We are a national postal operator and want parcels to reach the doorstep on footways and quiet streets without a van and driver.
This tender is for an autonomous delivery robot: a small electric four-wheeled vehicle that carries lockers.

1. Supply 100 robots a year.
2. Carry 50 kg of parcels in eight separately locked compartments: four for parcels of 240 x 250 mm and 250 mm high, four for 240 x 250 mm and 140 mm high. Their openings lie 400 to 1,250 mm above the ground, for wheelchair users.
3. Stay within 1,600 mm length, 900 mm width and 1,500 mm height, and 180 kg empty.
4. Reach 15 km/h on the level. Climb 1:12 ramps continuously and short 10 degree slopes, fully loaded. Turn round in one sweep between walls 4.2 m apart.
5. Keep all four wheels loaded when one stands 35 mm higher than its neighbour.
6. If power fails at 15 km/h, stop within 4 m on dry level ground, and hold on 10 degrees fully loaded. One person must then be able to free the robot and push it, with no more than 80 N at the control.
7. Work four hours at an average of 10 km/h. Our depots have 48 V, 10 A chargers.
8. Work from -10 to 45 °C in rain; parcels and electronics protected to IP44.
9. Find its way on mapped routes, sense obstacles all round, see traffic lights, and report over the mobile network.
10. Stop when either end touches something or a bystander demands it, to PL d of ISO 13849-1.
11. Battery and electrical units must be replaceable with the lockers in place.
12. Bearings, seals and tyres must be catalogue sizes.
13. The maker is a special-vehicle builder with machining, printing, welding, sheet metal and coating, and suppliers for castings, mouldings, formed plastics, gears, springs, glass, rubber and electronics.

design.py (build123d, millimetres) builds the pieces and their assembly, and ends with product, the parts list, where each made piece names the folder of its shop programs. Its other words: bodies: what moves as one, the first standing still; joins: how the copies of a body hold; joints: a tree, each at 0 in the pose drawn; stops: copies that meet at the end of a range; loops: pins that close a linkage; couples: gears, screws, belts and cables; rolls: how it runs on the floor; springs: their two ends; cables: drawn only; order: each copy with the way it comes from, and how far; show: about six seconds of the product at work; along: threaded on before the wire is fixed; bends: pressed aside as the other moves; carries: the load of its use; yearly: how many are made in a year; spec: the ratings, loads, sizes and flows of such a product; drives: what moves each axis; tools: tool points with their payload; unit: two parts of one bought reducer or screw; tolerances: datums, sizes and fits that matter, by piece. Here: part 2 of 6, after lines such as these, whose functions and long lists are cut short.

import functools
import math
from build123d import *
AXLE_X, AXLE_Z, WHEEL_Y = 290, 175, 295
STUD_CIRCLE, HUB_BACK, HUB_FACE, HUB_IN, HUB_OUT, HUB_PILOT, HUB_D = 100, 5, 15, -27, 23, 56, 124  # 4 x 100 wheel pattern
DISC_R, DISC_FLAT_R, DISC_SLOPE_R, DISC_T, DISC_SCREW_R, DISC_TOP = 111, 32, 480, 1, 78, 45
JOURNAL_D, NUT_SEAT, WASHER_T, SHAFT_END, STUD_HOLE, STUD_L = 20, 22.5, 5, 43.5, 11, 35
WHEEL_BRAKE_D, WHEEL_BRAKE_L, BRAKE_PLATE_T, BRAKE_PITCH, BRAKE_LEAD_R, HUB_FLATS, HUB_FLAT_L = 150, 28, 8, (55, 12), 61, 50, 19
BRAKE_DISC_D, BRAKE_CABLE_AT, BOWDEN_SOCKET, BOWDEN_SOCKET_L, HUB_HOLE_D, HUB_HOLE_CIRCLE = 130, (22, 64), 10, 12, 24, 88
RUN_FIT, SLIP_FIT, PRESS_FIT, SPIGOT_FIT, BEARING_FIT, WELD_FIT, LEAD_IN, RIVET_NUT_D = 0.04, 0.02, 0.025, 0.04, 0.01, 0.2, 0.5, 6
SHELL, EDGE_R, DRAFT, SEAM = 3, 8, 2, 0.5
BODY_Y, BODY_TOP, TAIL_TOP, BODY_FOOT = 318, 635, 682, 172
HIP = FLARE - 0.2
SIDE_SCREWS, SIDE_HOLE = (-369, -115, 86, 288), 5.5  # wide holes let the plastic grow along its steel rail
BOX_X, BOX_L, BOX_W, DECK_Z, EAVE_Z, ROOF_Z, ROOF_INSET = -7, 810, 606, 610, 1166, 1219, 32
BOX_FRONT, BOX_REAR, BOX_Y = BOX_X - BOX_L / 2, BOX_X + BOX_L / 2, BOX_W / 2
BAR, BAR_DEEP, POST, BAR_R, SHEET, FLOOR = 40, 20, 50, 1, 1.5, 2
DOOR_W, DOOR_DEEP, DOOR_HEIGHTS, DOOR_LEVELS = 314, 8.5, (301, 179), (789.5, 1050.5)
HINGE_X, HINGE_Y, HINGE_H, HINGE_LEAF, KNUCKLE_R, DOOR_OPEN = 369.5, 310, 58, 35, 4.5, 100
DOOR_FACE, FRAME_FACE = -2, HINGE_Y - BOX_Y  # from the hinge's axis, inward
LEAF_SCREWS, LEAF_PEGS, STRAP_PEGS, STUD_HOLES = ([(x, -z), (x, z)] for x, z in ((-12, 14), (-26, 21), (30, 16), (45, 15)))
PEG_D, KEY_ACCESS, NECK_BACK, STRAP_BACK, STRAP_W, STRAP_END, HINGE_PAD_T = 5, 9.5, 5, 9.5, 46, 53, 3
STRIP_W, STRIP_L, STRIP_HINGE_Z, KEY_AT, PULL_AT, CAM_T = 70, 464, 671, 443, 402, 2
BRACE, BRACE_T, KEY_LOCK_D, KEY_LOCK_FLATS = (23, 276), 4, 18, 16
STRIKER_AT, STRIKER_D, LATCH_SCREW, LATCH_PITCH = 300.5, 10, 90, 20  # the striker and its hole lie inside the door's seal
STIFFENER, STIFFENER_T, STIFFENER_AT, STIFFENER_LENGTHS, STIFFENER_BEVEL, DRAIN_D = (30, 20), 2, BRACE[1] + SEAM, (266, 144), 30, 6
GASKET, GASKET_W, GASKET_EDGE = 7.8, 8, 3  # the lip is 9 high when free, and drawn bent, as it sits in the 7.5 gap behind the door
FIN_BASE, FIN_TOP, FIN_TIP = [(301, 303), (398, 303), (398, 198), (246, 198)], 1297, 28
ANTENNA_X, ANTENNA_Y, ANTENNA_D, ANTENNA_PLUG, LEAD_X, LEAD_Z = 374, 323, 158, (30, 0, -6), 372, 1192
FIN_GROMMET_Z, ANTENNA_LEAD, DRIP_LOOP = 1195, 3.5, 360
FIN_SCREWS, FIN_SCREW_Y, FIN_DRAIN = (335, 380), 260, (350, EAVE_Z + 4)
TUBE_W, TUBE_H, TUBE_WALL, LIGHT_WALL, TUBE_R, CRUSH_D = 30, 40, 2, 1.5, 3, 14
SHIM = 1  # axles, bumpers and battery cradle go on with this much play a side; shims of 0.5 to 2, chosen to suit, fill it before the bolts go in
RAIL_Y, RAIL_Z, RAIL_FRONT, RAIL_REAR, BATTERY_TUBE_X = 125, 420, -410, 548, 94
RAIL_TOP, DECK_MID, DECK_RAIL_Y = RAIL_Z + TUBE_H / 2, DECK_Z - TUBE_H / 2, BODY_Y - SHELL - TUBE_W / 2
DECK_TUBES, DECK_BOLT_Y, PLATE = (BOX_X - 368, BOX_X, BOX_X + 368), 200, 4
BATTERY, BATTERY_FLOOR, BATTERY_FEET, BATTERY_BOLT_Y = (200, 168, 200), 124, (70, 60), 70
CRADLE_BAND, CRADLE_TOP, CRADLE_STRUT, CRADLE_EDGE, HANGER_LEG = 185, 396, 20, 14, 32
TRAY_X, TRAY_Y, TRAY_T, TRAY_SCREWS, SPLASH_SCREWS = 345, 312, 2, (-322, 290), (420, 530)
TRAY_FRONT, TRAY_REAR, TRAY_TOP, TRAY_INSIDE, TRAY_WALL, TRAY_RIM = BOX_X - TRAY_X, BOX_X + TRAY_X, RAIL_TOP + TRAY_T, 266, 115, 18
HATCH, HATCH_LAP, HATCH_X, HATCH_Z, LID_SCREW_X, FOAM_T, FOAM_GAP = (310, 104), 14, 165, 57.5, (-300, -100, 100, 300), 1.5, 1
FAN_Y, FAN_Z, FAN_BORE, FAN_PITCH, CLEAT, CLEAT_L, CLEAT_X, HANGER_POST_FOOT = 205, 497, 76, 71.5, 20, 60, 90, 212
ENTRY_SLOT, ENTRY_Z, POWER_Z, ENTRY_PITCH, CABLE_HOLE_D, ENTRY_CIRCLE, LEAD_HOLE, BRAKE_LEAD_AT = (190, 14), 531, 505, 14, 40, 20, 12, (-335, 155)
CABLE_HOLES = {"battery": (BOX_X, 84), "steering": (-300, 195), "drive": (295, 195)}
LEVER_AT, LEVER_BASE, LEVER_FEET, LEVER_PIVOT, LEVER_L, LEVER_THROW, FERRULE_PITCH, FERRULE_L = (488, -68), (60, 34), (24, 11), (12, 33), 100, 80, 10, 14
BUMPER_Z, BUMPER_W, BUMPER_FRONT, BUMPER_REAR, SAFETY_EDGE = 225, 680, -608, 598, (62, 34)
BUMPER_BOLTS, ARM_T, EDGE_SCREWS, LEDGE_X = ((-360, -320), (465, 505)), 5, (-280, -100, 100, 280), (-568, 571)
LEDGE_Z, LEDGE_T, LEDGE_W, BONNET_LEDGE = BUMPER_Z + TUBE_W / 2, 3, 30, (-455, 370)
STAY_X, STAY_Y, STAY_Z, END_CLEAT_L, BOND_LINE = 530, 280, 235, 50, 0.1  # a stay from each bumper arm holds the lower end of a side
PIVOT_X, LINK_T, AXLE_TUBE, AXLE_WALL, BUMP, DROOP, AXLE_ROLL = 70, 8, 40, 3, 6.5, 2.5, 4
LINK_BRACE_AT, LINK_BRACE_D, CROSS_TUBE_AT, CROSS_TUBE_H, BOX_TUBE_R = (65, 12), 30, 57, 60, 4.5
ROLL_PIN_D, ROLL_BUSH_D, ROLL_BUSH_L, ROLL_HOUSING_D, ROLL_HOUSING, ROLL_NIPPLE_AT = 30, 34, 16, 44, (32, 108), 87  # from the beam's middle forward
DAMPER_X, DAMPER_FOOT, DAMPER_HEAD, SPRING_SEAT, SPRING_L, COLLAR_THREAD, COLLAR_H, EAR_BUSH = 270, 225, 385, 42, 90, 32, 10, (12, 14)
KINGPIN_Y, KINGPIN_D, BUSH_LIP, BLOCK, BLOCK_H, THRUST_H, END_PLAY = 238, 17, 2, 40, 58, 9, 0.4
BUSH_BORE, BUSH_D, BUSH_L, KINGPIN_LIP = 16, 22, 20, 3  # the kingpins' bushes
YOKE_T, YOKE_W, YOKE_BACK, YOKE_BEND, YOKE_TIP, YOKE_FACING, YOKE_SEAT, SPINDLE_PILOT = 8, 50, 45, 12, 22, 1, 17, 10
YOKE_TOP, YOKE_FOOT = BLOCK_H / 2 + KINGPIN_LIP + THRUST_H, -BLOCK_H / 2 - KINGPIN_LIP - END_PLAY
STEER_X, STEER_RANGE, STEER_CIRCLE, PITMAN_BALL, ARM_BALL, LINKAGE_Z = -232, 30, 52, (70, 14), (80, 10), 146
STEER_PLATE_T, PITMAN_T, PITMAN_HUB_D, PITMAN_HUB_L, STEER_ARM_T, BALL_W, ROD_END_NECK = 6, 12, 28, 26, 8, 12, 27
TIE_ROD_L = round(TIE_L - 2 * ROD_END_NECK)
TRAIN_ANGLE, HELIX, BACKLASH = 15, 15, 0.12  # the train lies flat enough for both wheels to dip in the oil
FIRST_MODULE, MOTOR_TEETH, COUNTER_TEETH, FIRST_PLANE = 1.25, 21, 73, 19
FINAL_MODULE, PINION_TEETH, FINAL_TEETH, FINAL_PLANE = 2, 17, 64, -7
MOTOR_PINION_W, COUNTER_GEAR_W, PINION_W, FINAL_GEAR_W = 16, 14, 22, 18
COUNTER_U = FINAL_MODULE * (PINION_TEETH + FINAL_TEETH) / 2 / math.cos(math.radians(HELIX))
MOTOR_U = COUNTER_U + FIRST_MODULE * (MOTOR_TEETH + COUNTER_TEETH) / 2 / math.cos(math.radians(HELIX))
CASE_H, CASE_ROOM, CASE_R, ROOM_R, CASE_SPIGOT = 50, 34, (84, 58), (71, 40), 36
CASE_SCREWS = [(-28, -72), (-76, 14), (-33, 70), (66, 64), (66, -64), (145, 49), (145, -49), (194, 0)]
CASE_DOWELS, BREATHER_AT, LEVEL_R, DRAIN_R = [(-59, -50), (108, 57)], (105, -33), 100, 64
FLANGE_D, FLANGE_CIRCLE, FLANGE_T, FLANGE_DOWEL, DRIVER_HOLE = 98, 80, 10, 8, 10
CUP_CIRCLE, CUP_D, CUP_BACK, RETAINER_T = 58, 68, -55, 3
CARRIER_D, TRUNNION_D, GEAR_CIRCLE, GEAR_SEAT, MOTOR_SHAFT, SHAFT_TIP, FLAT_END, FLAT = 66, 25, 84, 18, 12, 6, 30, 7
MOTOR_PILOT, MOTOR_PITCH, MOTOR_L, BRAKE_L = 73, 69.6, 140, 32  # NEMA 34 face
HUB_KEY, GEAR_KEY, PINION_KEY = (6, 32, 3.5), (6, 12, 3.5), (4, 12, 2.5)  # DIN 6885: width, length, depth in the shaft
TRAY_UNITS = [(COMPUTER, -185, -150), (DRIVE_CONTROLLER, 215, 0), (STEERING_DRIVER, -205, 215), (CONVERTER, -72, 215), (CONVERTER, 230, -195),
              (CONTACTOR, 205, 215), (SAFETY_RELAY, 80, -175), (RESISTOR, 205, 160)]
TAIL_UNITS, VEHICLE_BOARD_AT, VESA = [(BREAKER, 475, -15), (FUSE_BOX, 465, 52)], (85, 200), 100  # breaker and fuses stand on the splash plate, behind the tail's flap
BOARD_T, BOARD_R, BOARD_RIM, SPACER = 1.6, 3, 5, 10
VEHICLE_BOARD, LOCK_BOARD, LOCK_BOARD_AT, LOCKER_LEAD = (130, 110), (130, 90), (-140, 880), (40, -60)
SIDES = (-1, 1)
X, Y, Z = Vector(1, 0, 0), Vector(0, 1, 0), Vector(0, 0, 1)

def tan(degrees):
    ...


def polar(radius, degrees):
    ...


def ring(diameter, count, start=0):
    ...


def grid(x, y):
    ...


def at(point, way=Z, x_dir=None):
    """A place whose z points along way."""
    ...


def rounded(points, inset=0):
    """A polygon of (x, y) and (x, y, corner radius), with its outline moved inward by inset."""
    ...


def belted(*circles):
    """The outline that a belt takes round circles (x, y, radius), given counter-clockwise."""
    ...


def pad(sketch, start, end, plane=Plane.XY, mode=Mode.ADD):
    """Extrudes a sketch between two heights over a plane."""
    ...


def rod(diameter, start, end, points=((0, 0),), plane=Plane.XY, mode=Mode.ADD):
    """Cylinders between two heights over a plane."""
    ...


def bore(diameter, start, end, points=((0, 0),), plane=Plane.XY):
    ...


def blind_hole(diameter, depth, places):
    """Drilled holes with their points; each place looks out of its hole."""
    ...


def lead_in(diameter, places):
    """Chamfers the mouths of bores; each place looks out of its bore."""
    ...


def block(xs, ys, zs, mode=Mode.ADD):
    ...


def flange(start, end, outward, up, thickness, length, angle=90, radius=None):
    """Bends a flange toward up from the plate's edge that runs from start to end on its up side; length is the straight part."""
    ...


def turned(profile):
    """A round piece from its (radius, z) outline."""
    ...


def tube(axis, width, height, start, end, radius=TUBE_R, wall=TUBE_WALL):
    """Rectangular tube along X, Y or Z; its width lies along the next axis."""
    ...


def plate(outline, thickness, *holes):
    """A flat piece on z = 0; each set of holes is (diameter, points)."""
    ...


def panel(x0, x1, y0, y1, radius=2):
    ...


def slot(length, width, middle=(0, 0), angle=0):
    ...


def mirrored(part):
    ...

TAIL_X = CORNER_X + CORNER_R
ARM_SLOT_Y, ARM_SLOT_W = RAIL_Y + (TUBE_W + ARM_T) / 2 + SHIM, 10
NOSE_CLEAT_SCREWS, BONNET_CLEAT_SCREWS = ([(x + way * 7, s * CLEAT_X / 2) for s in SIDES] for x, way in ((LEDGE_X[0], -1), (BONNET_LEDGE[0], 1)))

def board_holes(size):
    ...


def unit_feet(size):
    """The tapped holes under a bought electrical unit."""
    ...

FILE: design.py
def fin_side(side, x, z):
    """A place on a fin's outer face, which overhangs."""
    lean = (ANTENNA_Y + FIN_TIP / 2 - FIN_BASE[0][1]) / (FIN_TOP - EAVE_Z - 1)
    return at((x, side * (FIN_BASE[0][1] + (z - EAVE_Z - 1) * lean), z), (0, side, -lean))


def fin_form(inset=0):
    tip = [(ANTENNA_X + i * FIN_TIP / 2, ANTENNA_Y + j * FIN_TIP / 2) for i, j in ((-1, 1), (1, 1), (1, -1), (-1, -1))]
    with BuildPart() as fin:
        for corners, z in ((FIN_BASE, EAVE_Z + 1), (tip, FIN_TOP)):
            with BuildSketch(Plane.XY.offset(z)):
                add(rounded([(x, y, 3 + inset) for x, y in corners], inset))
        loft(ruled=True)
    return fin.part


def make_right_fin():
    with BuildPart() as hollow:
        add(fin_form(SHELL))
        split(bisect_by=Plane.XY.offset(FIN_TOP - 24), keep=Keep.BOTTOM)
        rod(12, EAVE_Z, FIN_TOP, [(x, FIN_SCREW_Y) for x in FIN_SCREWS], mode=Mode.SUBTRACT)
    with BuildPart() as fin:
        add(fin_form())
        add(hollow.part, mode=Mode.SUBTRACT)
        pad(rounded([(0, EAVE_Z), (BOX_Y, EAVE_Z), (BOX_Y - ROOF_INSET, ROOF_Z, 6), (0, ROOF_Z)]), 200, 420, Plane.YZ, Mode.SUBTRACT)
        bore(LEAD_HOLE, -5, 1, plane=Plane(fin_side(1, LEAD_X, FIN_GROMMET_Z)))
        bore(LEAD_HOLE + 4, -5, -SHEET, plane=Plane(fin_side(1, LEAD_X, FIN_GROMMET_Z)))  # thins the wall to the grommet's groove
        bore(3, -6, 1, plane=Plane(fin_side(1, *FIN_DRAIN)))
        blind_hole(3.4, 14, [at((x, FIN_SCREW_Y, ROOF_Z), -Z) for x in FIN_SCREWS])
        bore(9, FIN_TOP - 18, FIN_TOP, [(ANTENNA_X, ANTENNA_Y)])  # M8 heat-set insert
    return fin.part


def make_left_fin():
    return mirrored(make_right_fin())


# Doors and strips lie about their hinge's axis: x toward the free edge, y into the locker.
DOOR_BACK = DOOR_FACE + SHEET
BRACE_BACK, GASKET_START = DOOR_BACK + BRACE_T, KNUCKLE_R + GASKET_EDGE
NECK_END, STRIKER_FOOT = GASKET_START + GASKET_W, DOOR_BACK + STIFFENER_T
STRIKER = [(0, 43), (1.5, 43), (STRIKER_D / 2, 38.5), (STRIKER_D / 2, 37), (2, 37), (2, 31), (STRIKER_D / 2, 31), (STRIKER_D / 2, STRIKER_FOOT), (0, STRIKER_FOOT)]


def door_pan(width, height, *holes):
    x0, x1, top, lip = KNUCKLE_R + 2 * SHEET, KNUCKLE_R + width - 2 * SHEET, height / 2 - 2 * SHEET, DOOR_DEEP - 2 * SHEET
    with BuildPart() as pan:
        block((x0, x1), (DOOR_FACE, DOOR_BACK), (-top, top))
        flange((x1, DOOR_BACK, -top), (x1, DOOR_BACK, top), X, Y, SHEET, lip)
        for s in SIDES:
            flange((x0, DOOR_BACK, s * top), (x1, DOOR_BACK, s * top), Z * s, Y, SHEET, lip)
            if height > 2 * HINGE_H:
                flange((x0, DOOR_BACK, s * (HINGE_H / 2 + 1)), (x0, DOOR_BACK, s * top), -X, Y, SHEET, lip)
        for diameter, points in ((4, STUD_HOLES), *holes):
            bore(diameter, -DOOR_BACK, -DOOR_FACE, points, Plane.XZ)
    return pan.part


def make_lower_door():
    return door_pan(DOOR_W, DOOR_HEIGHTS[0], (5, [(STRIKER_AT, 0)]))


def make_upper_door():
    return door_pan(DOOR_W, DOOR_HEIGHTS[1], (5, [(STRIKER_AT, 0)]))


def double_d(play=0):
    """The section of a cam lock's body, whose flats keep it from turning."""
    with BuildSketch(mode=Mode.PRIVATE) as section:
        Circle((KEY_LOCK_D + play) / 2)
        Rectangle(2 * KEY_LOCK_D, KEY_LOCK_FLATS + play, mode=Mode.INTERSECT)
    return section.sketch


def make_service_strip():
    with BuildPart() as strip:
        add(door_pan(STRIP_L, STRIP_W, (4.5, [(PULL_AT, 0)])))
        pad(Pos(KEY_AT, 0) * double_d(0.3), -DOOR_BACK, -DOOR_FACE, Plane.XZ, Mode.SUBTRACT)
    return strip.part


def make_door_brace():
    half = [(BRACE[0], STRAP_W / 2, 1), (2 * STRAP_END, STRAP_W / 2, 40), (BRACE[1], 9, 6)]
    return plate(rounded([*half, *((x, -z, r) for x, z, r in half[::-1])]), BRACE_T, (4.5, STUD_HOLES), (PEG_D, STRAP_PEGS))


def stiffener(length):
    """An angle along a door's latch edge, which carries the striker; its upright leg stands inside the opening."""
    (width, height), t = STIFFENER, STIFFENER_T
    short = length / 2 - height * tan(STIFFENER_BEVEL)
    with BuildPart() as angle:
        pad(rounded([(0, 0), (width, 0), (width, t), (t, t), (t, height), (0, height)]), -length / 2, length / 2)
        pad(rounded([(0, -length / 2), (height, -short), (height, short), (0, length / 2)]), 0, width, Plane.YZ, Mode.INTERSECT)
        bore(5.5, -t, 0, [(STRIKER_AT - STIFFENER_AT, 0)], Plane.XZ)
    return angle.part


def make_lower_stiffener():
    return stiffener(STIFFENER_LENGTHS[0])


def make_upper_stiffener():
    return stiffener(STIFFENER_LENGTHS[1])


def make_striker():
    with BuildPart() as striker:
        add(turned(STRIKER))
        blind_hole(5, 12, [at((0, 0, STRIKER_FOOT), -Z)])
        bore(3, -STRIKER_D, STRIKER_D, [(0, 21)], Plane.XZ)  # for a tommy bar
    return striker.part


def make_lock_cam():
    with BuildPart() as cam:
        pad(belted((0, 0, 8), (18, 0, 7)), 0, CAM_T)
        pad(panel(-3.1, 3.1, -3.1, 3.1, 0), 0, CAM_T, mode=Mode.SUBTRACT)
    return cam.part


# ---------------------------------------------------------------- frame and bumpers

CROSS_HALF, DECK_HALF = RAIL_Y - TUBE_W / 2, DECK_RAIL_Y - TUBE_W / 2
BATTERY_WALL_X = BATTERY_TUBE_X + TUBE_W / 2 + SHIM


def make_main_rail():
    with BuildPart() as rail:
        add(tube("X", TUBE_W, TUBE_H, RAIL_FRONT, RAIL_REAR))
        bore(CRUSH_D + 0.2, -TUBE_W, TUBE_W, [(x, 0) for pair in BUMPER_BOLTS for x in pair], Plane.XZ)
        bore(RIVET_NUT_D, TUBE_H / 2 - 3, TUBE_H, [(x, 0) for x in TRAY_SCREWS + SPLASH_SCREWS])
    return rail.part


def make_end_cross_tube():
    return tube("Y", TUBE_H, TUBE_W, -CROSS_HALF, CROSS_HALF)


def make_battery_cross_tube():
    with BuildPart() as cross:
        add(make_end_cross_tube())
        bore(CRUSH_D + 0.2, -TUBE_W, TUBE_W, [(s * BATTERY_BOLT_Y, 0) for s in SIDES], Plane.YZ)
    return cross.part


def make_crush_sleeve():
    return turned([(CRUSH_D / 2 - 2.5, -TUBE_W), (CRUSH_D / 2, -TUBE_W), (CRUSH_D / 2, 0), (CRUSH_D / 2 - 2.5, 0)])


def make_deck_post():
    return tube("Z", TUBE_W, TUBE_W, 0, DECK_Z - TUBE_H - RAIL_TOP, wall=LIGHT_WALL)


def make_deck_cross_tube():
    with BuildPart() as cross:
        add(tube("Y", TUBE_H, TUBE_W, -DECK_HALF, DECK_HALF, wall=LIGHT_WALL))
        bore(7, 0, TUBE_H, [(0, s * DECK_BOLT_Y) for s in SIDES])
        bore(14, -TUBE_H, 0, [(0, s * DECK_BOLT_Y) for s in SIDES])  # lets the bolt's head through
    return cross.part


def make_deck_rail():
    with BuildPart() as rail:
        add(tube("X", TUBE_W, TUBE_H, BOX_FRONT + 7, BOX_REAR - 7, wall=LIGHT_WALL))
        bore(RIVET_NUT_D, TUBE_W / 2 - 3, TUBE_W, [(x, 0) for x in SIDE_SCREWS], Plane.XZ)
    return rail.part


def make_pivot_hanger():
    half = [(PIVOT_X + 32, BATTERY_FLOOR + 4, 12), (PIVOT_X + 32, AXLE_Z + 40, 40), (PIVOT_X, RAIL_TOP - 12, 6)]
    with BuildPart() as hanger:
        pad(rounded([*half, *((-x, z, r) for x, z, r in half[::-1])]), 0, PLATE)
        pad(rounded([(-55, 235, 14), (55, 235, 14), (38, 370, 14), (-38, 370, 14)]), 0, PLATE, mode=Mode.SUBTRACT)
        pad(panel(-40, 40, AXLE_Z - 22, AXLE_Z + 35, 14), 0, PLATE, mode=Mode.SUBTRACT)
        bore(10.5, 0, PLATE, [(s * PIVOT_X, AXLE_Z) for s in SIDES])
    return hanger.part


def make_hanger_post():
    """Closes two pivot hangers to a box, against side force."""
    return tube("Z", TUBE_W, TUBE_W, 0, RAIL_Z - TUBE_H / 2 - HANGER_POST_FOOT, wall=LIGHT_WALL)


def make_damper_lug():
    top = RAIL_TOP - 12 - DAMPER_HEAD
    return plate(rounded([(-20, top, 3), (-14, -14, 12), (14, -14, 12), (20, top, 3)]), PLATE, (8.5, [(0, 0)]))


def make_shim():
    """Its tab stands out of the joint, to be held by."""
    return plate(belted((0, 0, 11), (26, 0, 6)), SHIM, (10.5, [(0, 0)]))


BATTERY_HALF, BATTERY_LAP = BATTERY[1] / 2 + 3, (BATTERY_FLOOR + 15, BATTERY_FLOOR + 45)


def make_battery_tray():
    edge = BATTERY_WALL_X - 2 * TRAY_T
    with BuildPart() as tray:
        block((-edge, edge), (-BATTERY_HALF, BATTERY_HALF), (BATTERY_FLOOR - TRAY_T, BATTERY_FLOOR))
        for s in SIDES:
            flange((s * edge, -BATTERY_HALF, BATTERY_FLOOR), (s * edge, BATTERY_HALF, BATTERY_FLOOR), X * s, Z, TRAY_T, BATTERY_LAP[1] - BATTERY_FLOOR - TRAY_T)
        bore(6.6, BATTERY_FLOOR - TRAY_T, BATTERY_FLOOR, [*grid(*BATTERY_FEET), (0, 0)])
    return tray.part


def make_battery_hanger():
    with BuildPart() as hanger:
        add(plate(rounded([(-BATTERY_HALF, BATTERY_LAP[0]), (BATTERY_HALF, BATTERY_LAP[0]), (BATTERY_HALF, RAIL_TOP - 4, 6), (-BATTERY_HALF, RAIL_TOP - 4, 6)]), TRAY_T,
                  (9, [(s * BATTERY_BOLT_Y, RAIL_Z) for s in SIDES])))
        pad(panel(HANGER_LEG - BATTERY_HALF, BATTERY_HALF - HANGER_LEG, CRADLE_BAND, CRADLE_TOP - 20, 20), 0, TRAY_T, mode=Mode.SUBTRACT)
    return hanger.part


def make_battery_side():
    """A cross of two struts that closes tray and hangers to a box, against sway along the road; the battery's leads pass over it."""
    half, rise = BATTERY_WALL_X + TRAY_T / 2, CRADLE_TOP - CRADLE_BAND - CRADLE_STRUT
    middle, slope = CRADLE_BAND + rise / 2, rise / 2 / half
    thick, inner = CRADLE_STRUT / 2 * math.hypot(1, slope), half - CRADLE_EDGE
    foot = (middle - thick - CRADLE_BAND) / slope
    with BuildPart() as side:
        pad(rounded([(-half, BATTERY_FLOOR - TRAY_T / 2, 3), (half, BATTERY_FLOOR - TRAY_T / 2, 3), (half, CRADLE_TOP, 3), (half - 6, CRADLE_TOP, 3), (inner, middle + thick + inner * slope, 10),
                     (0, middle + thick, 10), (-inner, middle + thick + inner * slope, 10), (6 - half, CRADLE_TOP, 3), (-half, CRADLE_TOP, 3)]), 0, SHEET)
        pad(rounded([(-foot, CRADLE_BAND, 6), (foot, CRADLE_BAND, 6), (0, middle - thick, 10)]), 0, SHEET, mode=Mode.SUBTRACT)
        for s in SIDES:
            pad(rounded([(s * thick / slope, middle, 10), *((s * inner, middle + k * (inner * slope - thick), 6) for k in SIDES)]), 0, SHEET, mode=Mode.SUBTRACT)
    return side.part


TRAY_UNIT_HOLES, TAIL_UNIT_HOLES = ([(x + dx, y + dy) for size, x, y in units for dx, dy in unit_feet(size)] for units in (TRAY_UNITS, TAIL_UNITS))
LEVER_HOLES = [(LEVER_AT[0] + x, LEVER_AT[1] + y) for x, y in grid(*LEVER_FEET)]
FAN_HOLES, BRAKE_LEADS = grid(FAN_PITCH / 2, FAN_PITCH / 2), [(BRAKE_LEAD_AT[0], s * BRAKE_LEAD_AT[1]) for s in SIDES]
HATCH_SCREWS = [(k * (HATCH[0] - HATCH_LAP) / 2, s * (HATCH[1] - HATCH_LAP) / 2) for k in (-1, 0, 1) for s in SIDES]
HATCH_FACES = [Plane((e * HATCH_X, TRAY_INSIDE + TRAY_T, HATCH_Z), x_dir=X, z_dir=Y) for e in SIDES]
RIM_Y = TRAY_INSIDE + 2 * TRAY_T + TRAY_RIM
RIM_NUTS = [(x, RIM_Y - TRAY_RIM / 2) for x in LID_SCREW_X]
LID_SCREWS = [(x, s * y) for s in SIDES for x, y in RIM_NUTS]
SIDE_CLEATS = [(k * CLEAT_X, s * (BODY_Y - SHELL - CLEAT / 2)) for s in SIDES for k in SIDES]
TAIL_CLEATS = [(TAIL_X + out - SHELL - CLEAT / 2, s * CLEAT_X, z) for out, z in ((HIP, LEDGE_Z), (0, TRAY_TOP)) for s in SIDES]


# Both fans draw from the body's open underside, through the front wall. The air runs along the units' fins and leaves by two filters in the rear wall
# and the louvres of the tail's flap: 32 m3/h against the filters, which 150 W warm by 14 K at most.
def make_electronics_tray():
    """Floor and ends of the electronics box."""
    t, top = TRAY_T, TRAY_WALL - 2 * TRAY_T
    vents = [(s * FAN_Y, FAN_Z - RAIL_TOP) for s in SIDES]
    with BuildPart() as tray:
        block((TRAY_FRONT + 2 * t, TRAY_REAR - 2 * t), (-TRAY_Y, TRAY_Y), (0, t))
        for e, x in zip(SIDES, (TRAY_FRONT, TRAY_REAR)):
            flange((x - 2 * e * t, -TRAY_INSIDE, t), (x - 2 * e * t, TRAY_INSIDE, t), X * e, Z, t, top - 2 * t)
            flange((x - e * t, -TRAY_INSIDE, top), (x - e * t, TRAY_INSIDE, top), Z, -X * e, t, TRAY_RIM)
        pad(slot(*ENTRY_SLOT, (0, ENTRY_Z - RAIL_TOP)), TRAY_FRONT, TRAY_REAR, Plane.YZ, Mode.SUBTRACT)
        pad(slot(*ENTRY_SLOT, (0, POWER_Z - RAIL_TOP)), BOX_X, TRAY_REAR, Plane.YZ, Mode.SUBTRACT)
        bore(FAN_BORE, TRAY_FRONT, TRAY_REAR, vents, Plane.YZ)
        for diameter, x in ((4.5, TRAY_FRONT), (5.4, TRAY_REAR)):
            bore(diameter, BOX_X, x, [(y + u, z + v) for y, z in vents for u, v in FAN_HOLES], Plane.YZ)
        bore(4.5, 0, t, TRAY_UNIT_HOLES + SIDE_CLEATS + [(x, s * RAIL_Y) for x in TRAY_SCREWS for s in SIDES])
        bore(3.4, 0, t, [(VEHICLE_BOARD_AT[0] + x, VEHICLE_BOARD_AT[1] + y) for x, y in board_holes(VEHICLE_BOARD)])
        bore(CABLE_HOLE_D, 0, t, CABLE_HOLES.values())
        bore(LEAD_HOLE, 0, t, BRAKE_LEADS)
    return tray.part


def make_tray_side():
    """Its two openings pass the largest unit; all units are screwed from below, so the lid stays on for service."""
    t, top = TRAY_T, TRAY_WALL - 2 * TRAY_T
    x, z = (size / 2 - HATCH_LAP for size in HATCH)
    with BuildPart() as side:
        block((-TRAY_X, TRAY_X), (TRAY_INSIDE, TRAY_INSIDE + t), (t, top))
        flange((-TRAY_X, TRAY_INSIDE + t, top), (TRAY_X, TRAY_INSIDE + t, top), Z, Y, t, TRAY_RIM)
        for face in HATCH_FACES:
            pad(panel(-x, x, -z, z, 6), -t, 0, face, Mode.SUBTRACT)
            bore(5.4, -t, 0, HATCH_SCREWS, face)
        bore(5.4, top, TRAY_WALL, RIM_NUTS)
    return side.part


def make_tray_hatch():
    return plate(panel(-HATCH[0] / 2, HATCH[0] / 2, -HATCH[1] / 2, HATCH[1] / 2, 6), TRAY_T, (4.5, HATCH_SCREWS))


def make_tray_lid():
    x, y, lip = TRAY_X + 1 - SHEET, RIM_Y + 1 - SHEET, 6
    with BuildPart() as lid:
        block((-x, x), (-y, y), (0, SHEET))
        for s in SIDES:
            flange((s * x, -y, 0), (s * x, y, 0), X * s, -Z, SHEET, lip)
            flange((-x, s * y, 0), (x, s * y, 0), Y * s, -Z, SHEET, lip)
        bore(5, 0, SHEET, LID_SCREWS)
    return lid.part


def make_splash_plate():
    behind, (inner, outer) = DECK_TUBES[-1] + 20, (RAIL_Y + s * 20 for s in SIDES)  # a notch round each deck post and its weld
    half = [(TRAY_REAR + SEAM, inner, 2), (behind, inner, 4), (behind, outer, 4), (TRAY_REAR + SEAM, outer, 2), (TRAY_REAR + SEAM, 290, 4), (470, 290, 20), (TAIL_X - 5, 185, 20)]
    holes = [(x, s * RAIL_Y) for x in SPLASH_SCREWS for s in SIDES] + [cleat[:2] for cleat in TAIL_CLEATS[2:]]
    with BuildPart() as splash:
        add(plate(rounded([*half, *((x, -y, r) for x, y, r in half[::-1])]), TRAY_T, (4.5, holes + TAIL_UNIT_HOLES + LEVER_HOLES)))
        pad(slot(3 * FERRULE_PITCH + 1, FERRULE_PITCH + 1, LEVER_AT, 90), 0, TRAY_T, mode=Mode.SUBTRACT)
    return splash.part


def make_front_bumper_arm():
    low, (first, last) = BUMPER_Z - TUBE_W / 2, BUMPER_BOLTS[0]
    tip, level = BONNET_LEDGE[0] - LEDGE_W / 2, BONNET_LEDGE[1]
    horn = [(-440, 336, 8), (tip, level - 12, 3), (tip, level), (-404, level, 15)]
    outline = [(first - 18, RAIL_TOP - 2, 5), (last + 18, RAIL_TOP - 2, 5), (last + 18, 395, 20), (-515, low, 30), (BUMPER_FRONT, low), (BUMPER_FRONT, LEDGE_Z), (-540, LEDGE_Z, 15), *horn, (first - 18, 395, 20)]
    return plate(rounded(outline), ARM_T, (9, [(x, RAIL_Z) for x in BUMPER_BOLTS[0]]))


def make_rear_bumper_arm():
    low, (first, last) = BUMPER_Z - TUBE_W / 2, BUMPER_BOLTS[1]
    outline = [(first - 18, RAIL_TOP - 2, 5), (last + 18, RAIL_TOP - 2, 5), (540, 395, 20), (540, LEDGE_Z, 12), (BUMPER_REAR, LEDGE_Z), (BUMPER_REAR, low), (498, low, 30), (498, 365, 20), (first - 18, 400, 10)]
    return plate(rounded(outline), ARM_T, (9, [(x, RAIL_Z) for x in BUMPER_BOLTS[1]]))


def make_bumper_bar():
    with BuildPart() as bar:
        add(tube("Y", TUBE_W, TUBE_H, 3 - BUMPER_W / 2, BUMPER_W / 2 - 3))
        bore(5.5, 0, TUBE_H, [(y, 0) for y in EDGE_SCREWS], Plane.YZ)
        bore(LEAD_HOLE, -TUBE_H, 0, [(y, 0) for y in EDGE_SCREWS], Plane.YZ)  # lets the screws' heads through
        bore(LEAD_HOLE, 0, TUBE_H, plane=Plane.YZ)  # the safety edge's lead
        bore(LEAD_HOLE, -TUBE_W, 0)
    return bar.part


def ledge(x, screws):
    half = ARM_SLOT_Y - ARM_T / 2
    return plate(panel(-LEDGE_W / 2, LEDGE_W / 2, -half, half, 0), LEDGE_T, (4.5, [(hole[0] - x, hole[1]) for hole in screws]))


def make_nose_ledge():
    return ledge(LEDGE_X[0], NOSE_CLEAT_SCREWS)


def make_tail_ledge():
    return ledge(LEDGE_X[1], TAIL_CLEATS[:2])


def make_fender_stay():
    root, tip = ARM_SLOT_Y + ARM_T / 2, STAY_Y + CLEAT / 2
    outline = [(-LEDGE_W / 2, root), (LEDGE_W / 2, root), (CLEAT / 2, tip, 8), (-CLEAT / 2, tip, 8)]
    return plate(rounded(outline), LEDGE_T, (4.5, [(0, STAY_Y)]))


# ---------------------------------------------------------------- swing axles and steering

LINK_L, EAR = AXLE_X - PIVOT_X, (DAMPER_X - PIVOT_X, DAMPER_FOOT - AXLE_Z)
BEAM_HALF, DAMPER_L = KINGPIN_Y - YOKE_BACK, DAMPER_HEAD - DAMPER_FOOT
SPINDLE_ROOT = KINGPIN_Y + BLOCK / 2 - WHEEL_Y
BRAKE_BACK, LINK_INSIDE = SPINDLE_ROOT + BRAKE_PLATE_T, RAIL_Y - LINK_T / 2
ROLL_STOP = AXLE_TUBE / 2 / math.cos(math.radians(AXLE_ROLL)) + (RAIL_Y + LINK_T / 2) * tan(AXLE_ROLL)


def round_tube(start, end):
    return turned([(AXLE_TUBE / 2 - AXLE_WALL, start), (AXLE_TUBE / 2, start), (AXLE_TUBE / 2, end), (AXLE_TUBE / 2 - AXLE_WALL, end)])


def sleeve(bore_d, outside, start, end, edge=0.5):
    """The outline of a bush with all four edges broken."""
    a, b = bore_d / 2, outside / 2
    return [(a, start + edge), (a + edge, start), (b - edge, start), (b, start + edge), (b, end - edge), (b - edge, end), (a + edge, end), (a, end - edge)]


SEAT_R, RACE_R = (JOURNAL_D - SLIP_FIT) / 2, (JOURNAL_D + BEARING_FIT) / 2  # where a ring or hub slides on, and where a turning ring is pressed on


def threaded_end(seat):
    """A journal's end: the M12 thread for its nut, from the seat's radius to the axis."""
    return [(seat, NUT_SEAT - 0.8), (seat - 0.8, NUT_SEAT), (6, NUT_SEAT), (6, SHAFT_END - 1.2), (4.8, SHAFT_END), (0, SHAFT_END)]


PIVOT_HALF, CORE_HALF = 12, TUBE_W / 2 - SHIM
PIVOT_SLEEVE, PIVOT_CORE = sleeve(29.9, 38, -PIVOT_HALF, PIVOT_HALF), sleeve(10.2, 16, -CORE_HALF, CORE_HALF)
DAMPER_SLEEVE_BORE, FORK_HALF = 8.1, LINK_T / 2 + 0.2  # the bolt clamps the damper's fork on the sleeve, which turns in the link's bush
DAMPER_SLEEVE = [(DAMPER_SLEEVE_BORE / 2, -FORK_HALF), *sleeve(DAMPER_SLEEVE_BORE, EAR_BUSH[0] - RUN_FIT, -FORK_HALF, FORK_HALF, 0.3)[2:6], (DAMPER_SLEEVE_BORE / 2, FORK_HALF)]
YOKE_LEG = YOKE_T - YOKE_FACING
HUB_SPACER = sleeve(20.4, 26, HUB_IN + 12, HUB_OUT - 12, 0.3)
# The kingpin's shoulder is drawn onto the yoke's lower leg and its head stands clear, so that its nut can't close the yoke on the knuckle.
KINGPIN_R, KINGPIN_HEAD, KINGPIN_END = (KINGPIN_D - RUN_FIT) / 2, YOKE_TOP + YOKE_LEG + 1.5, YOKE_FOOT - YOKE_LEG - 22
KINGPIN_NECK_R, KINGPIN_STEP = (BUSH_BORE - RUN_FIT) / 2, YOKE_TOP - THRUST_H + 0.5  # steps down from the thrust bearing's bore to the bushes'
KINGPIN_TOP, KINGPIN_FLATS, KINGPIN_FLAT_H, KINGPIN_TAIL_HOLE = KINGPIN_HEAD + 8, 19, 6, 12.2
KINGPIN = [(0, KINGPIN_TOP), (11, KINGPIN_TOP), (12, KINGPIN_TOP - 1), (12, KINGPIN_HEAD), (KINGPIN_R, KINGPIN_HEAD), (KINGPIN_R, KINGPIN_STEP + 0.5), (KINGPIN_NECK_R, KINGPIN_STEP), (KINGPIN_NECK_R, YOKE_FOOT + 0.4), (KINGPIN_NECK_R - 0.4, YOKE_FOOT),
           (6, YOKE_FOOT), (6, KINGPIN_END + 1.2), (4.8, KINGPIN_END), (0, KINGPIN_END)]
BUSH_BORE_R, BUSH_END = BUSH_BORE / 2 + PRESS_FIT, KINGPIN_LIP - BUSH_L  # the bore closes to size when the bush is pressed in
KINGPIN_BUSH = [(BUSH_BORE_R, KINGPIN_LIP - 0.5), (BUSH_BORE_R + 0.5, KINGPIN_LIP), (14, KINGPIN_LIP), (14, 0), (BUSH_D / 2 + PRESS_FIT, 0), (BUSH_D / 2 + PRESS_FIT, BUSH_END + 0.8),
                (BUSH_D / 2 - 0.4, BUSH_END), (BUSH_BORE_R + 0.4, BUSH_END), (BUSH_BORE_R, BUSH_END + 0.4)]
PILOT_R = (SPINDLE_PILOT - WELD_FIT) / 2
SPINDLE = [(0, SPINDLE_ROOT - 4), (PILOT_R - LEAD_IN, SPINDLE_ROOT - 4), (PILOT_R, SPINDLE_ROOT - 4 + LEAD_IN), (PILOT_R, SPINDLE_ROOT),
           (15, SPINDLE_ROOT), (15, HUB_IN - 4), (13, HUB_IN - 2), (13, HUB_IN), (SEAT_R, HUB_IN), *threaded_end(SEAT_R)]

HUB_FLANGE = [(HUB_D / 2 - 1, HUB_BACK), (HUB_D / 2, HUB_BACK + 1), (HUB_D / 2, HUB_FACE - 1), (HUB_D / 2 - 1, HUB_FACE), (HUB_PILOT / 2, HUB_FACE), (HUB_PILOT / 2, HUB_OUT - 1), (HUB_PILOT / 2 - 1, HUB_OUT)]
HUB_SEAT = (42 - BEARING_FIT) / 2
FRONT_HUB = [(HUB_SEAT, HUB_IN + 0.5), (21.5, HUB_IN), (27, HUB_IN), (28, HUB_IN + 1), (28, HUB_BACK), *HUB_FLANGE,
             (21.5, HUB_OUT), (HUB_SEAT, HUB_OUT - 0.5), (HUB_SEAT, HUB_OUT - 12), (18.5, HUB_OUT - 12), (18.5, HUB_IN + 12), (HUB_SEAT, HUB_IN + 12)]
TIE_ROD = [(0, -TIE_ROD_L / 2), (6.5, -TIE_ROD_L / 2), (7, 0.5 - TIE_ROD_L / 2), (7, TIE_ROD_L / 2 - 0.5), (6.5, TIE_ROD_L / 2), (0, TIE_ROD_L / 2)]
LINK_BRACE = [(0, -LINK_INSIDE), *sleeve(0, LINK_BRACE_D, -LINK_INSIDE, LINK_INSIDE)[2:6], (0, LINK_INSIDE)]
ROLL_PIN_R, ROLL_ROOT_R, ROLL_COLLAR, ROLL_PIN_END = (ROLL_PIN_D - RUN_FIT) / 2, (ROLL_PIN_D - WELD_FIT) / 2, ROLL_HOUSING[0] - BUSH_LIP, ROLL_HOUSING[1] + BUSH_LIP + END_PLAY
ROLL_PIN = [(0, -AXLE_TUBE / 2 - 3), (ROLL_ROOT_R - 1, -AXLE_TUBE / 2 - 3), (ROLL_ROOT_R, -AXLE_TUBE / 2 - 2), (ROLL_ROOT_R, AXLE_TUBE / 2), (21, AXLE_TUBE / 2), (21, ROLL_COLLAR),
            (ROLL_PIN_R, ROLL_COLLAR), (ROLL_PIN_R, ROLL_PIN_END - 1), (ROLL_PIN_R - 1, ROLL_PIN_END), (0, ROLL_PIN_END)]
ROLL_SLEEVE = sleeve(ROLL_BUSH_D, ROLL_HOUSING_D - WELD_FIT, *ROLL_HOUSING)


def link_holes():
    bore(38.3, 0, LINK_T)
    bore(EAR_BUSH[1], 0, LINK_T, [EAR])
    bore(10.5, 0, LINK_T, [LINK_BRACE_AT])


def make_swing_link():
    with BuildPart() as link:
        pad(rounded([(0, -26), (110, -21, 200), (LINK_L - 50, -21, 40), (LINK_L - 12, -27), (LINK_L, 25), (130, 23, 200), (LINK_BRACE_AT[0], 32, 100), (0, 25)]), 0, LINK_T)
        pad(belted((LINK_L, 0, 30), (*EAR, 13), (LINK_L - 50, 5, 14)), 0, LINK_T)
        rod(52, 0, LINK_T)
        bore(AXLE_TUBE + 0.4, 0, LINK_T, [(LINK_L, 0)])
        bore(DRIVER_HOLE, 0, LINK_T, [(LINK_L + x, z) for x, z in ring(FLANGE_CIRCLE, 8, TRAIN_ANGLE)[3:5]])  # a key reaches the flange's screws through these
        link_holes()
    return link.part


def make_front_swing_link():
    """Arches over the beam, which rolls against it, to the cross tube."""
    (heel, toe), foot, top = (LINK_L + CROSS_TUBE_AT + s * (AXLE_TUBE / 2 + 6) for s in SIDES), -CROSS_TUBE_H / 2 - 6, EAR[1] + 15
    with BuildPart() as link:
        pad(rounded([(0, -25), (60, -14, 40), (122, ROLL_STOP, 30), (heel, ROLL_STOP, 8), (heel, foot, 6), (toe, foot, 6), (toe, 40, 20), (heel + 10, top, 40), (110, top, 60), (45, 33, 60), (0, 25)]), 0, LINK_T)
        rod(52, 0, LINK_T)
        link_holes()
    return link.part


def make_link_brace():
    with BuildPart() as brace:
        add(turned(LINK_BRACE))
        blind_hole(10, 30, [at((0, 0, s * LINK_INSIDE), Z * s) for s in SIDES])
    return brace.part


def box_beam(height, half, hole):
    with BuildPart() as beam:
        add(tube("Y", height, AXLE_TUBE, -half, half, BOX_TUBE_R, AXLE_WALL))
        bore(hole, -AXLE_TUBE, AXLE_TUBE, plane=Plane.YZ)
    return beam.part


def make_swing_cross_tube():
    return box_beam(CROSS_TUBE_H, LINK_INSIDE, ROLL_HOUSING_D)


def make_roll_housing():
    with BuildPart() as housing:
        add(turned(ROLL_SLEEVE))
        bore(6, 0, ROLL_HOUSING_D, [(0, ROLL_NIPPLE_AT)], Plane.YZ)  # grease nipple, between the bushes
    return housing.part


def make_roll_pin():
    with BuildPart() as pivot:
        add(turned(ROLL_PIN))
        blind_hole(12, 30, [at((0, 0, ROLL_PIN_END))])
    return pivot.part


def make_pivot_sleeve():
    return turned(PIVOT_SLEEVE)


def make_damper_sleeve():
    return turned(DAMPER_SLEEVE)


def make_front_beam():
    return box_beam(AXLE_TUBE, BEAM_HALF, ROLL_PIN_D)


def make_steering_plate():
    root = AXLE_TUBE / 2 - AXLE_X - STEER_X
    half = [(root + 6, -20, 3), (root, -20), (root, -60), (0, -60, 20), (36, -36, 20)]
    outline = [*half, *((x, -y, *r) for x, y, *r in half[::-1])]
    return plate(rounded(outline), STEER_PLATE_T, (40.5, [(0, 0)]), (5.5, ring(STEER_CIRCLE, 4, 45)))


def bent_yoke():
    """About the kingpin, with its back toward +y."""
    back, (foot, top) = YOKE_BACK - YOKE_T, (YOKE_FOOT + YOKE_FACING + YOKE_BEND, YOKE_TOP - YOKE_FACING - YOKE_BEND)
    with BuildPart() as yoke:
        block((-YOKE_W / 2, YOKE_W / 2), (back, YOKE_BACK), (foot, top))
        for z, way in ((foot, -Z), (top, Z)):
            flange((-YOKE_W / 2, back, z), (YOKE_W / 2, back, z), way, -Y, YOKE_T, back - YOKE_BEND + YOKE_TIP, radius=YOKE_BEND)
        fillet(yoke.edges().filter_by(Axis.Z).group_by(Axis.Y)[0], 16)
        bore(8, back, YOKE_BACK, plane=Plane.ZX)  # vents the beam
    return yoke.part


def make_yoke():
    with BuildPart() as yoke:
        add(bent_yoke())
        block((-YOKE_W, YOKE_W), (-YOKE_TIP, YOKE_SEAT), (YOKE_FOOT, YOKE_TOP), Mode.SUBTRACT)  # seats of the thrust bearing and the lower bush
        bore(KINGPIN_D, 0, BLOCK_H)
        lead_in(KINGPIN_D, [Pos(0, 0, YOKE_TOP + YOKE_LEG)])
        bore(KINGPIN_TAIL_HOLE, -BLOCK_H, 0)
    return yoke.part


def make_knuckle_block():
    with BuildPart() as knuckle:
        pad(panel(-BLOCK / 2, BLOCK / 2, -BLOCK / 2, BLOCK / 2, 3), -BLOCK_H / 2, BLOCK_H / 2)
        bore(BUSH_D, -BLOCK_H, BLOCK_H)
        lead_in(BUSH_D, [at((0, 0, s * BLOCK_H / 2), Z * s) for s in SIDES])
        blind_hole(SPINDLE_PILOT, 4.5, [at((0, -BLOCK / 2, 0), -Y)])
        bore(6, -BLOCK, 0, plane=Plane.YZ)  # grease nipple, between the bushes
    return knuckle.part


def make_steering_arm():
    x, y = ARM_BALL
    with BuildPart() as arm:
        pad(rounded([(BLOCK / 2, -16), (x + 11, y - 15, 10), (x + 15, y + 14, 10), (BLOCK / 2, 6)]), 0, STEER_ARM_T)
        bore(8, 0, STEER_ARM_T, [ARM_BALL])
    return arm.part


def make_spindle():
    return turned(SPINDLE)


def make_brake_plate():
    x = BRAKE_PITCH[0] + 10
    return plate(panel(-x, x, -BLOCK_H / 2, BLOCK_H / 2, 12), BRAKE_PLATE_T, (38, [(0, 0)]), (6.6, grid(*BRAKE_PITCH)))


def make_kingpin():
    with BuildPart() as kingpin:
        add(turned(KINGPIN))
        for s in SIDES:
            block((-KINGPIN_FLATS, KINGPIN_FLATS), (s * KINGPIN_FLATS / 2, s * KINGPIN_FLATS), (KINGPIN_TOP - KINGPIN_FLAT_H, KINGPIN_TOP), Mode.SUBTRACT)
    return kingpin.part


def make_hub_spacer():
    return turned(HUB_SPACER)


def make_hub_washer():
    with BuildPart() as disc:
        rod(26, 0, WASHER_T)
        bore(12.5, 0, WASHER_T)
    return disc.part


def hub_holes():
    """For the studs, and between them to save weight."""
    bore(STUD_HOLE, HUB_BACK, HUB_FACE, ring(STUD_CIRCLE, 4, 45))
    bore(HUB_HOLE_D, HUB_BACK, HUB_FACE, ring(HUB_HOLE_CIRCLE, 4))


def make_front_hub():
    with BuildPart() as hub:
        add(turned(FRONT_HUB))
        hub_holes()
        for s in SIDES:  # flats drive the brake disc
            block((-HUB_PILOT, HUB_PILOT), (s * HUB_FLATS / 2, s * HUB_PILOT), (HUB_IN, HUB_IN + HUB_FLAT_L), Mode.SUBTRACT)
    return hub.part


def keyway_reach(diameter, key):
    """From the axis to the floor of a hub's keyway."""
    return diameter / 2 + key[0] - key[2] + 0.3


def hub_keyway(diameter, key, start, end):
    block((0, keyway_reach(diameter, key)), (-key[0] / 2, key[0] / 2), (start, end), Mode.SUBTRACT)


def shaft_keyway(diameter, key, middle):
    pad(slot(key[1], key[0], (0, middle), 90), diameter / 2 - key[2], diameter, Plane.YZ, Mode.SUBTRACT)


STEER_KEY, STEER_SHAFT, STEER_KEY_AT = (5, 22, 3), 14, PITMAN_HUB_L / 2 + 0.5
PITMAN_HUB = sleeve(STEER_SHAFT, PITMAN_HUB_D, 0, PITMAN_HUB_L, 0.3)


def make_pitman_arm():
    x, y = PITMAN_BALL
    return plate(belted((0, 0, PITMAN_HUB_D / 2 + PITMAN_T), (x, -y, 11), (x, y, 11)), PITMAN_T, (PITMAN_HUB_D + 0.3, [(0, 0)]), (8, [(x, s * y) for s in SIDES]))


def make_pitman_hub():
    with BuildPart() as hub:
        add(turned(PITMAN_HUB))
        hub_keyway(STEER_SHAFT, STEER_KEY, 0, PITMAN_HUB_L)
    return hub.part


def make_tie_rod():
    with BuildPart() as tie:
        add(turned(TIE_ROD))
        blind_hole(8, 24, [at((0, 0, s * TIE_ROD_L / 2), Z * s) for s in SIDES])
    return tie.part


SPRING_D, SPRING_WIRE, SPRING_FREE, SPRING_COILS = 46, 6, 100, 6


def make_coil_spring():
    return turned([(SPRING_D / 2 - SPRING_WIRE, 0), (SPRING_D / 2, 0), (SPRING_D / 2, SPRING_L), (SPRING_D / 2 - SPRING_WIRE, SPRING_L)])


SPRING_COLLAR = sleeve(COLLAR_THREAD, SPRING_D + 4, -COLLAR_H, 0, 0.4)
SPANNER_HOLES, SPANNER_DEPTH = [at((*point, -COLLAR_H / 2), point) for point in ring(SPRING_D + 4, 4)], 4


def make_spring_collar():
    with BuildPart() as collar:
        add(turned(SPRING_COLLAR))
        blind_hole(4, SPANNER_DEPTH, SPANNER_HOLES)
    return collar.part


def disc_profile():
    """The inside of a wheel disc, from its flat middle outward."""
    return [(0, 0), *((r, DISC_SLOPE_R - math.sqrt(DISC_SLOPE_R ** 2 - r * r) - (DISC_SLOPE_R - math.sqrt(DISC_SLOPE_R ** 2 - DISC_FLAT_R ** 2))) for r in (DISC_FLAT_R, DISC_SCREW_R, DISC_R))]


DISC_LEAN = math.degrees(math.asin(DISC_SCREW_R / DISC_SLOPE_R))
DISC_SCREWS = [at((s * DISC_SCREW_R, 0, disc_profile()[2][1]), (s * tan(DISC_LEAN), 0, -1)) for s in SIDES]


def make_wheel_disc():
    middle, *dome = disc_profile()
    outside = [(r + DISC_T * r / DISC_SLOPE_R, z - DISC_T * math.sqrt(1 - (r / DISC_SLOPE_R) ** 2)) for r, z in dome]
    with BuildPart() as disc:
        with BuildSketch(Plane.XZ):
            with BuildLine():
                Polyline(dome[0], middle, (0, outside[0][1]), outside[0])
                ThreePointArc(*outside)
                Line(outside[-1], dome[-1])
                ThreePointArc(*dome)
            make_face()
        revolve(axis=Axis.Z)
        for screw in DISC_SCREWS:
            bore(4.5, -2, 3, plane=Plane(screw))
    return disc.part


# ---------------------------------------------------------------- transaxle

TUBE_START = CASE_H + FLANGE_T - WHEEL_Y
AXLE_FLANGE = [(15, -2.5), (15.5, -3), (CASE_SPIGOT / 2 - 0.6, -3), ((CASE_SPIGOT - SPIGOT_FIT) / 2, -2.4), ((CASE_SPIGOT - SPIGOT_FIT) / 2, 0),
               *sleeve(0, FLANGE_D, 0, FLANGE_T)[2:6], (16.8, FLANGE_T), (16.8, FLANGE_T + 3), (16, FLANGE_T + 4), (13, FLANGE_T + 4), (13, 4), (15, 4)]
CUP_SEAT = (47 - BEARING_FIT) / 2
BEARING_CUP = [(14, CUP_BACK - 4), (16, CUP_BACK - 4), (16.8, CUP_BACK - 3), (16.8, CUP_BACK), (26, CUP_BACK), (CUP_D / 2, CUP_BACK + 8), (CUP_D / 2, HUB_IN - 0.5), (CUP_D / 2 - 0.5, HUB_IN),
               (24, HUB_IN), (CUP_SEAT, HUB_IN - 0.5), (CUP_SEAT, HUB_IN - 14), (20.5, HUB_IN - 14), (20.5, HUB_IN - 17), (14, HUB_IN - 17)]
HALF_SHAFT = [(0, SHAFT_TIP - WHEEL_Y), (9, SHAFT_TIP - WHEEL_Y), (JOURNAL_D / 2, SHAFT_TIP + 2 - WHEEL_Y), (JOURNAL_D / 2, TUBE_START + 6), (12.5, TUBE_START + 10), (12.5, HUB_IN - 14),
              (RACE_R, HUB_IN - 14), (RACE_R, HUB_IN - 1), (SEAT_R, HUB_IN - 0.5), *threaded_end(SEAT_R)]
REAR_HUB = [(JOURNAL_D / 2, HUB_IN + 0.8), (JOURNAL_D / 2 + 0.8, HUB_IN), (14, HUB_IN), (14, HUB_IN + 1), (18, HUB_IN + 5), (18, HUB_BACK), *HUB_FLANGE, (JOURNAL_D / 2 + 0.5, HUB_OUT), (JOURNAL_D / 2, HUB_OUT - 0.5)]


def tip_radius(module, teeth):
    return module * (teeth / 2 / math.cos(math.radians(HELIX)) + 1)


def gear_blank(module, teeth, width, bore_d):
    return sleeve(bore_d, 2 * tip_radius(module, teeth), -width / 2, width / 2, 0.4)


GEAR_FACE, SPACER_START = FIRST_PLANE - COUNTER_GEAR_W / 2, FIRST_PLANE + COUNTER_GEAR_W / 2
PINION_R = tip_radius(FINAL_MODULE, PINION_TEETH)
COUNTER_JOURNAL, COUNTER_SEAT = (15 + BEARING_FIT) / 2, (GEAR_SEAT + PRESS_FIT) / 2  # the gear's press fit carries the torque; its key only backs it up
COUNTERSHAFT = [(0, -45), (7, -45), (COUNTER_JOURNAL, -44.5), (COUNTER_JOURNAL, -CASE_ROOM), (10, -CASE_ROOM), (10, FINAL_PLANE - PINION_W / 2), (PINION_R, FINAL_PLANE - PINION_W / 2), (PINION_R, FINAL_PLANE + PINION_W / 2),
                (13, FINAL_PLANE + PINION_W / 2), (13, GEAR_FACE), (COUNTER_SEAT, GEAR_FACE), (COUNTER_SEAT, SPACER_START - 1), (GEAR_SEAT / 2 - 0.5, SPACER_START - 0.5),
                (COUNTER_JOURNAL, SPACER_START - 0.5), (COUNTER_JOURNAL, 44.5), (7, 45), (0, 45)]
GEAR_SPACER = sleeve(15.2, 21, SPACER_START, CASE_ROOM, 0.3)
FINAL_GEAR = gear_blank(FINAL_MODULE, FINAL_TEETH, FINAL_GEAR_W, CARRIER_D)
COUNTER_GEAR = gear_blank(FIRST_MODULE, COUNTER_TEETH, COUNTER_GEAR_W, GEAR_SEAT)
MOTOR_PINION = gear_blank(FIRST_MODULE, MOTOR_TEETH, MOTOR_PINION_W, MOTOR_SHAFT)  # slides on, and a screw in the shaft's end holds it to the shoulder
MOTOR_SCREWS = [(MOTOR_U + u, v) for u, v in grid(MOTOR_PITCH / 2, MOTOR_PITCH / 2)]


def helical_teeth(module, teeth, width, hand, middle=0):
    """A toothed cylinder, 20 degree involute, with a tooth on +x halfway along."""
    helix = math.radians(HELIX)
    pitch, pressure = module * teeth / 2 / math.cos(helix), math.atan(tan(20) / math.cos(helix))
    base, tip, root = pitch * math.cos(pressure), pitch + module, pitch - 1.25 * module
    involute = lambda angle: math.tan(angle) - angle
    half = lambda r: math.degrees(math.pi / 2 / teeth - BACKLASH / 2 / pitch + involute(pressure) - involute(math.acos(min(base / r, 1))))
    radii = [root + (tip - root) * k / 5 for k in range(6)]
    twist = hand * math.degrees(width * math.tan(helix) / pitch)
    with BuildSketch(Plane.XY.offset(middle - width / 2), mode=Mode.PRIVATE) as section:
        with BuildLine():
            for k in range(teeth):
                angle, step = 360 * k / teeth - twist / 2, 360 / teeth
                Spline(*(polar(r, angle - half(r)) for r in radii))
                ThreePointArc(*(polar(tip, angle + s * half(tip)) for s in (-1, 0, 1)))
                Spline(*(polar(r, angle + half(r)) for r in radii[::-1]))
                ThreePointArc(polar(root, angle + half(root)), polar(root, angle + step / 2), polar(root, angle + step - half(root)))
        make_face()
    return Solid.extrude_linear_with_rotation(section.sketch.face(), (0, 0, middle - width / 2), (0, 0, width), twist)


def gear(module, teeth, width, hand, blank):
    """Teeth round a bore that has its mouths chamfered as in the blank."""
    mouths = [point for point in blank if point[0] < blank[0][0] + 1]
    with BuildPart() as wheel:
        add(helical_teeth(module, teeth, width, hand))
        add(turned([(0, width / 2), (0, -width / 2), mouths[1], mouths[0], mouths[3], mouths[2]]), mode=Mode.SUBTRACT)
    return wheel.part


def make_final_gear():
    with BuildPart() as wheel:
        add(gear(FINAL_MODULE, FINAL_TEETH, FINAL_GEAR_W, 1, FINAL_GEAR))
        bore(6.6, -FINAL_GEAR_W, FINAL_GEAR_W, ring(GEAR_CIRCLE, 6))
    return wheel.part


def make_counter_gear():
    with BuildPart() as wheel:
        add(gear(FIRST_MODULE, COUNTER_TEETH, COUNTER_GEAR_W, -1, COUNTER_GEAR))
        hub_keyway(GEAR_SEAT, GEAR_KEY, -COUNTER_GEAR_W, COUNTER_GEAR_W)
    return wheel.part


def make_motor_pinion():
    with BuildPart() as wheel:
        add(gear(FIRST_MODULE, MOTOR_TEETH, MOTOR_PINION_W, 1, MOTOR_PINION))
        hub_keyway(MOTOR_SHAFT, PINION_KEY, -MOTOR_PINION_W, MOTOR_PINION_W)
    return wheel.part


def make_countershaft():
    with BuildPart() as shaft:
        add(turned([(min(r, 14), z) for r, z in COUNTERSHAFT]))
        add(helical_teeth(FINAL_MODULE, PINION_TEETH, PINION_W, -1, FINAL_PLANE))
        shaft_keyway(GEAR_SEAT, GEAR_KEY, FIRST_PLANE)
    return shaft.part


def make_gear_spacer():
    return turned(GEAR_SPACER)


def case_outline(radii):
    return belted((0, 0, radii[0]), (MOTOR_U, 0, radii[1]))


# Bores of both case halves: centre, diameter, depth from the joint face
CASE_BORES = [((0, 0), 47 - BEARING_FIT, CASE_ROOM + 12.1), ((0, 0), CASE_SPIGOT, CASE_H), ((COUNTER_U, 0), 35 - BEARING_FIT, CASE_ROOM + 11.1), ((COUNTER_U, 0), 28, CASE_ROOM + 12)]
# The body's roll moment passes through each axle flange: six screws grip it, and two dowels lock it
FLANGE_PLACES = ring(FLANGE_CIRCLE, 8)
FLANGE_SCREWS, FLANGE_DOWELS = [point for k, point in enumerate(FLANGE_PLACES) if k % 4 != 2], FLANGE_PLACES[2::4]
LEVEL_AT, DRAIN_AT = polar(LEVEL_R, TRAIN_ANGLE), polar(DRAIN_R, TRAIN_ANGLE + 90)  # level with the axle, and plumb under it
OIL_HOLES = [BREATHER_AT, LEVEL_AT, DRAIN_AT]


def case_half(side):
    with BuildPart() as case:
        pad(case_outline(CASE_R), 0, side * CASE_H)
        pad(case_outline(ROOM_R), 0, side * CASE_ROOM, mode=Mode.SUBTRACT)
        for centre, diameter, depth in CASE_BORES:
            bore(diameter, 0, side * depth, [centre])
        for centre, diameter, _ in CASE_BORES[::2]:
            lead_in(diameter, [at((*centre, side * CASE_ROOM), -Z * side)])
        bore(8, 0, side * CASE_H, FLANGE_SCREWS)
        bore(FLANGE_DOWEL, 0, side * CASE_H, FLANGE_DOWELS)
    return case.part


def make_left_gear_case():
    with BuildPart() as case:
        add(case_half(-1))
        bore(6.6, -CASE_H, 0, CASE_SCREWS)
        bore(6, -CASE_H, 0, CASE_DOWELS)  # through, so that a reamer passes both halves
        bore(10, -CASE_H, 0, OIL_HOLES)
    return case.part


def make_right_gear_case():
    with BuildPart() as case:
        add(case_half(1))
        bore(MOTOR_PILOT, 0, CASE_H, [(MOTOR_U, 0)])
        blind_hole(6, 12, [at(point, -Z) for point in CASE_DOWELS])
        lead_in(6, [at(point, -Z) for point in CASE_DOWELS])
        blind_hole(6, 18, [at(point, -Z) for point in CASE_SCREWS])
        blind_hole(6, 18, [at((*point, CASE_H)) for point in MOTOR_SCREWS])
    return case.part


def make_axle_flange():
    with BuildPart() as foot:
        add(turned(AXLE_FLANGE))
        bore(9, 0, FLANGE_T, FLANGE_SCREWS)
        bore(FLANGE_DOWEL, 0, FLANGE_T, FLANGE_DOWELS)
    return foot.part


def make_axle_tube():
    return round_tube(TUBE_START, CUP_BACK)


def make_bearing_cup():
    with BuildPart() as cup:
        add(turned(BEARING_CUP))
        blind_hole(5, 12, [at((*point, HUB_IN)) for point in ring(CUP_CIRCLE, 3)])
    return cup.part


def make_bearing_retainer():
    with BuildPart() as retainer:
        rod(CUP_D + 4, 0, RETAINER_T)
        bore(41, 0, RETAINER_T)
        bore(5.5, 0, RETAINER_T, ring(CUP_CIRCLE, 3))
    return retainer.part


def make_half_shaft():
    with BuildPart() as shaft:
        add(turned(HALF_SHAFT))
        block((FLAT, 15), (-15, 15), (-WHEEL_Y, FLAT_END - WHEEL_Y), Mode.SUBTRACT)
        shaft_keyway(JOURNAL_D, HUB_KEY, 0)
    return shaft.part


def make_rear_hub():
    with BuildPart() as hub:
        add(turned(REAR_HUB))
        hub_holes()
        hub_keyway(JOURNAL_D, HUB_KEY, HUB_IN, HUB_OUT)
    return hub.part


def board(size):
    return plate(panel(-size[0] / 2, size[0] / 2, -size[1] / 2, size[1] / 2, BOARD_R), BOARD_T, (3.2, board_holes(size)))


def make_vehicle_board():
    return board(VEHICLE_BOARD)


def make_lock_board():
    return board(LOCK_BOARD)


# ---------------------------------------------------------------- standard parts

HEXAGON, SIDE_WASHER_T = {3: 5.5, 4: 7, 5: 8, 6: 10, 8: 13, 10: 16, 12: 18}, 0.8
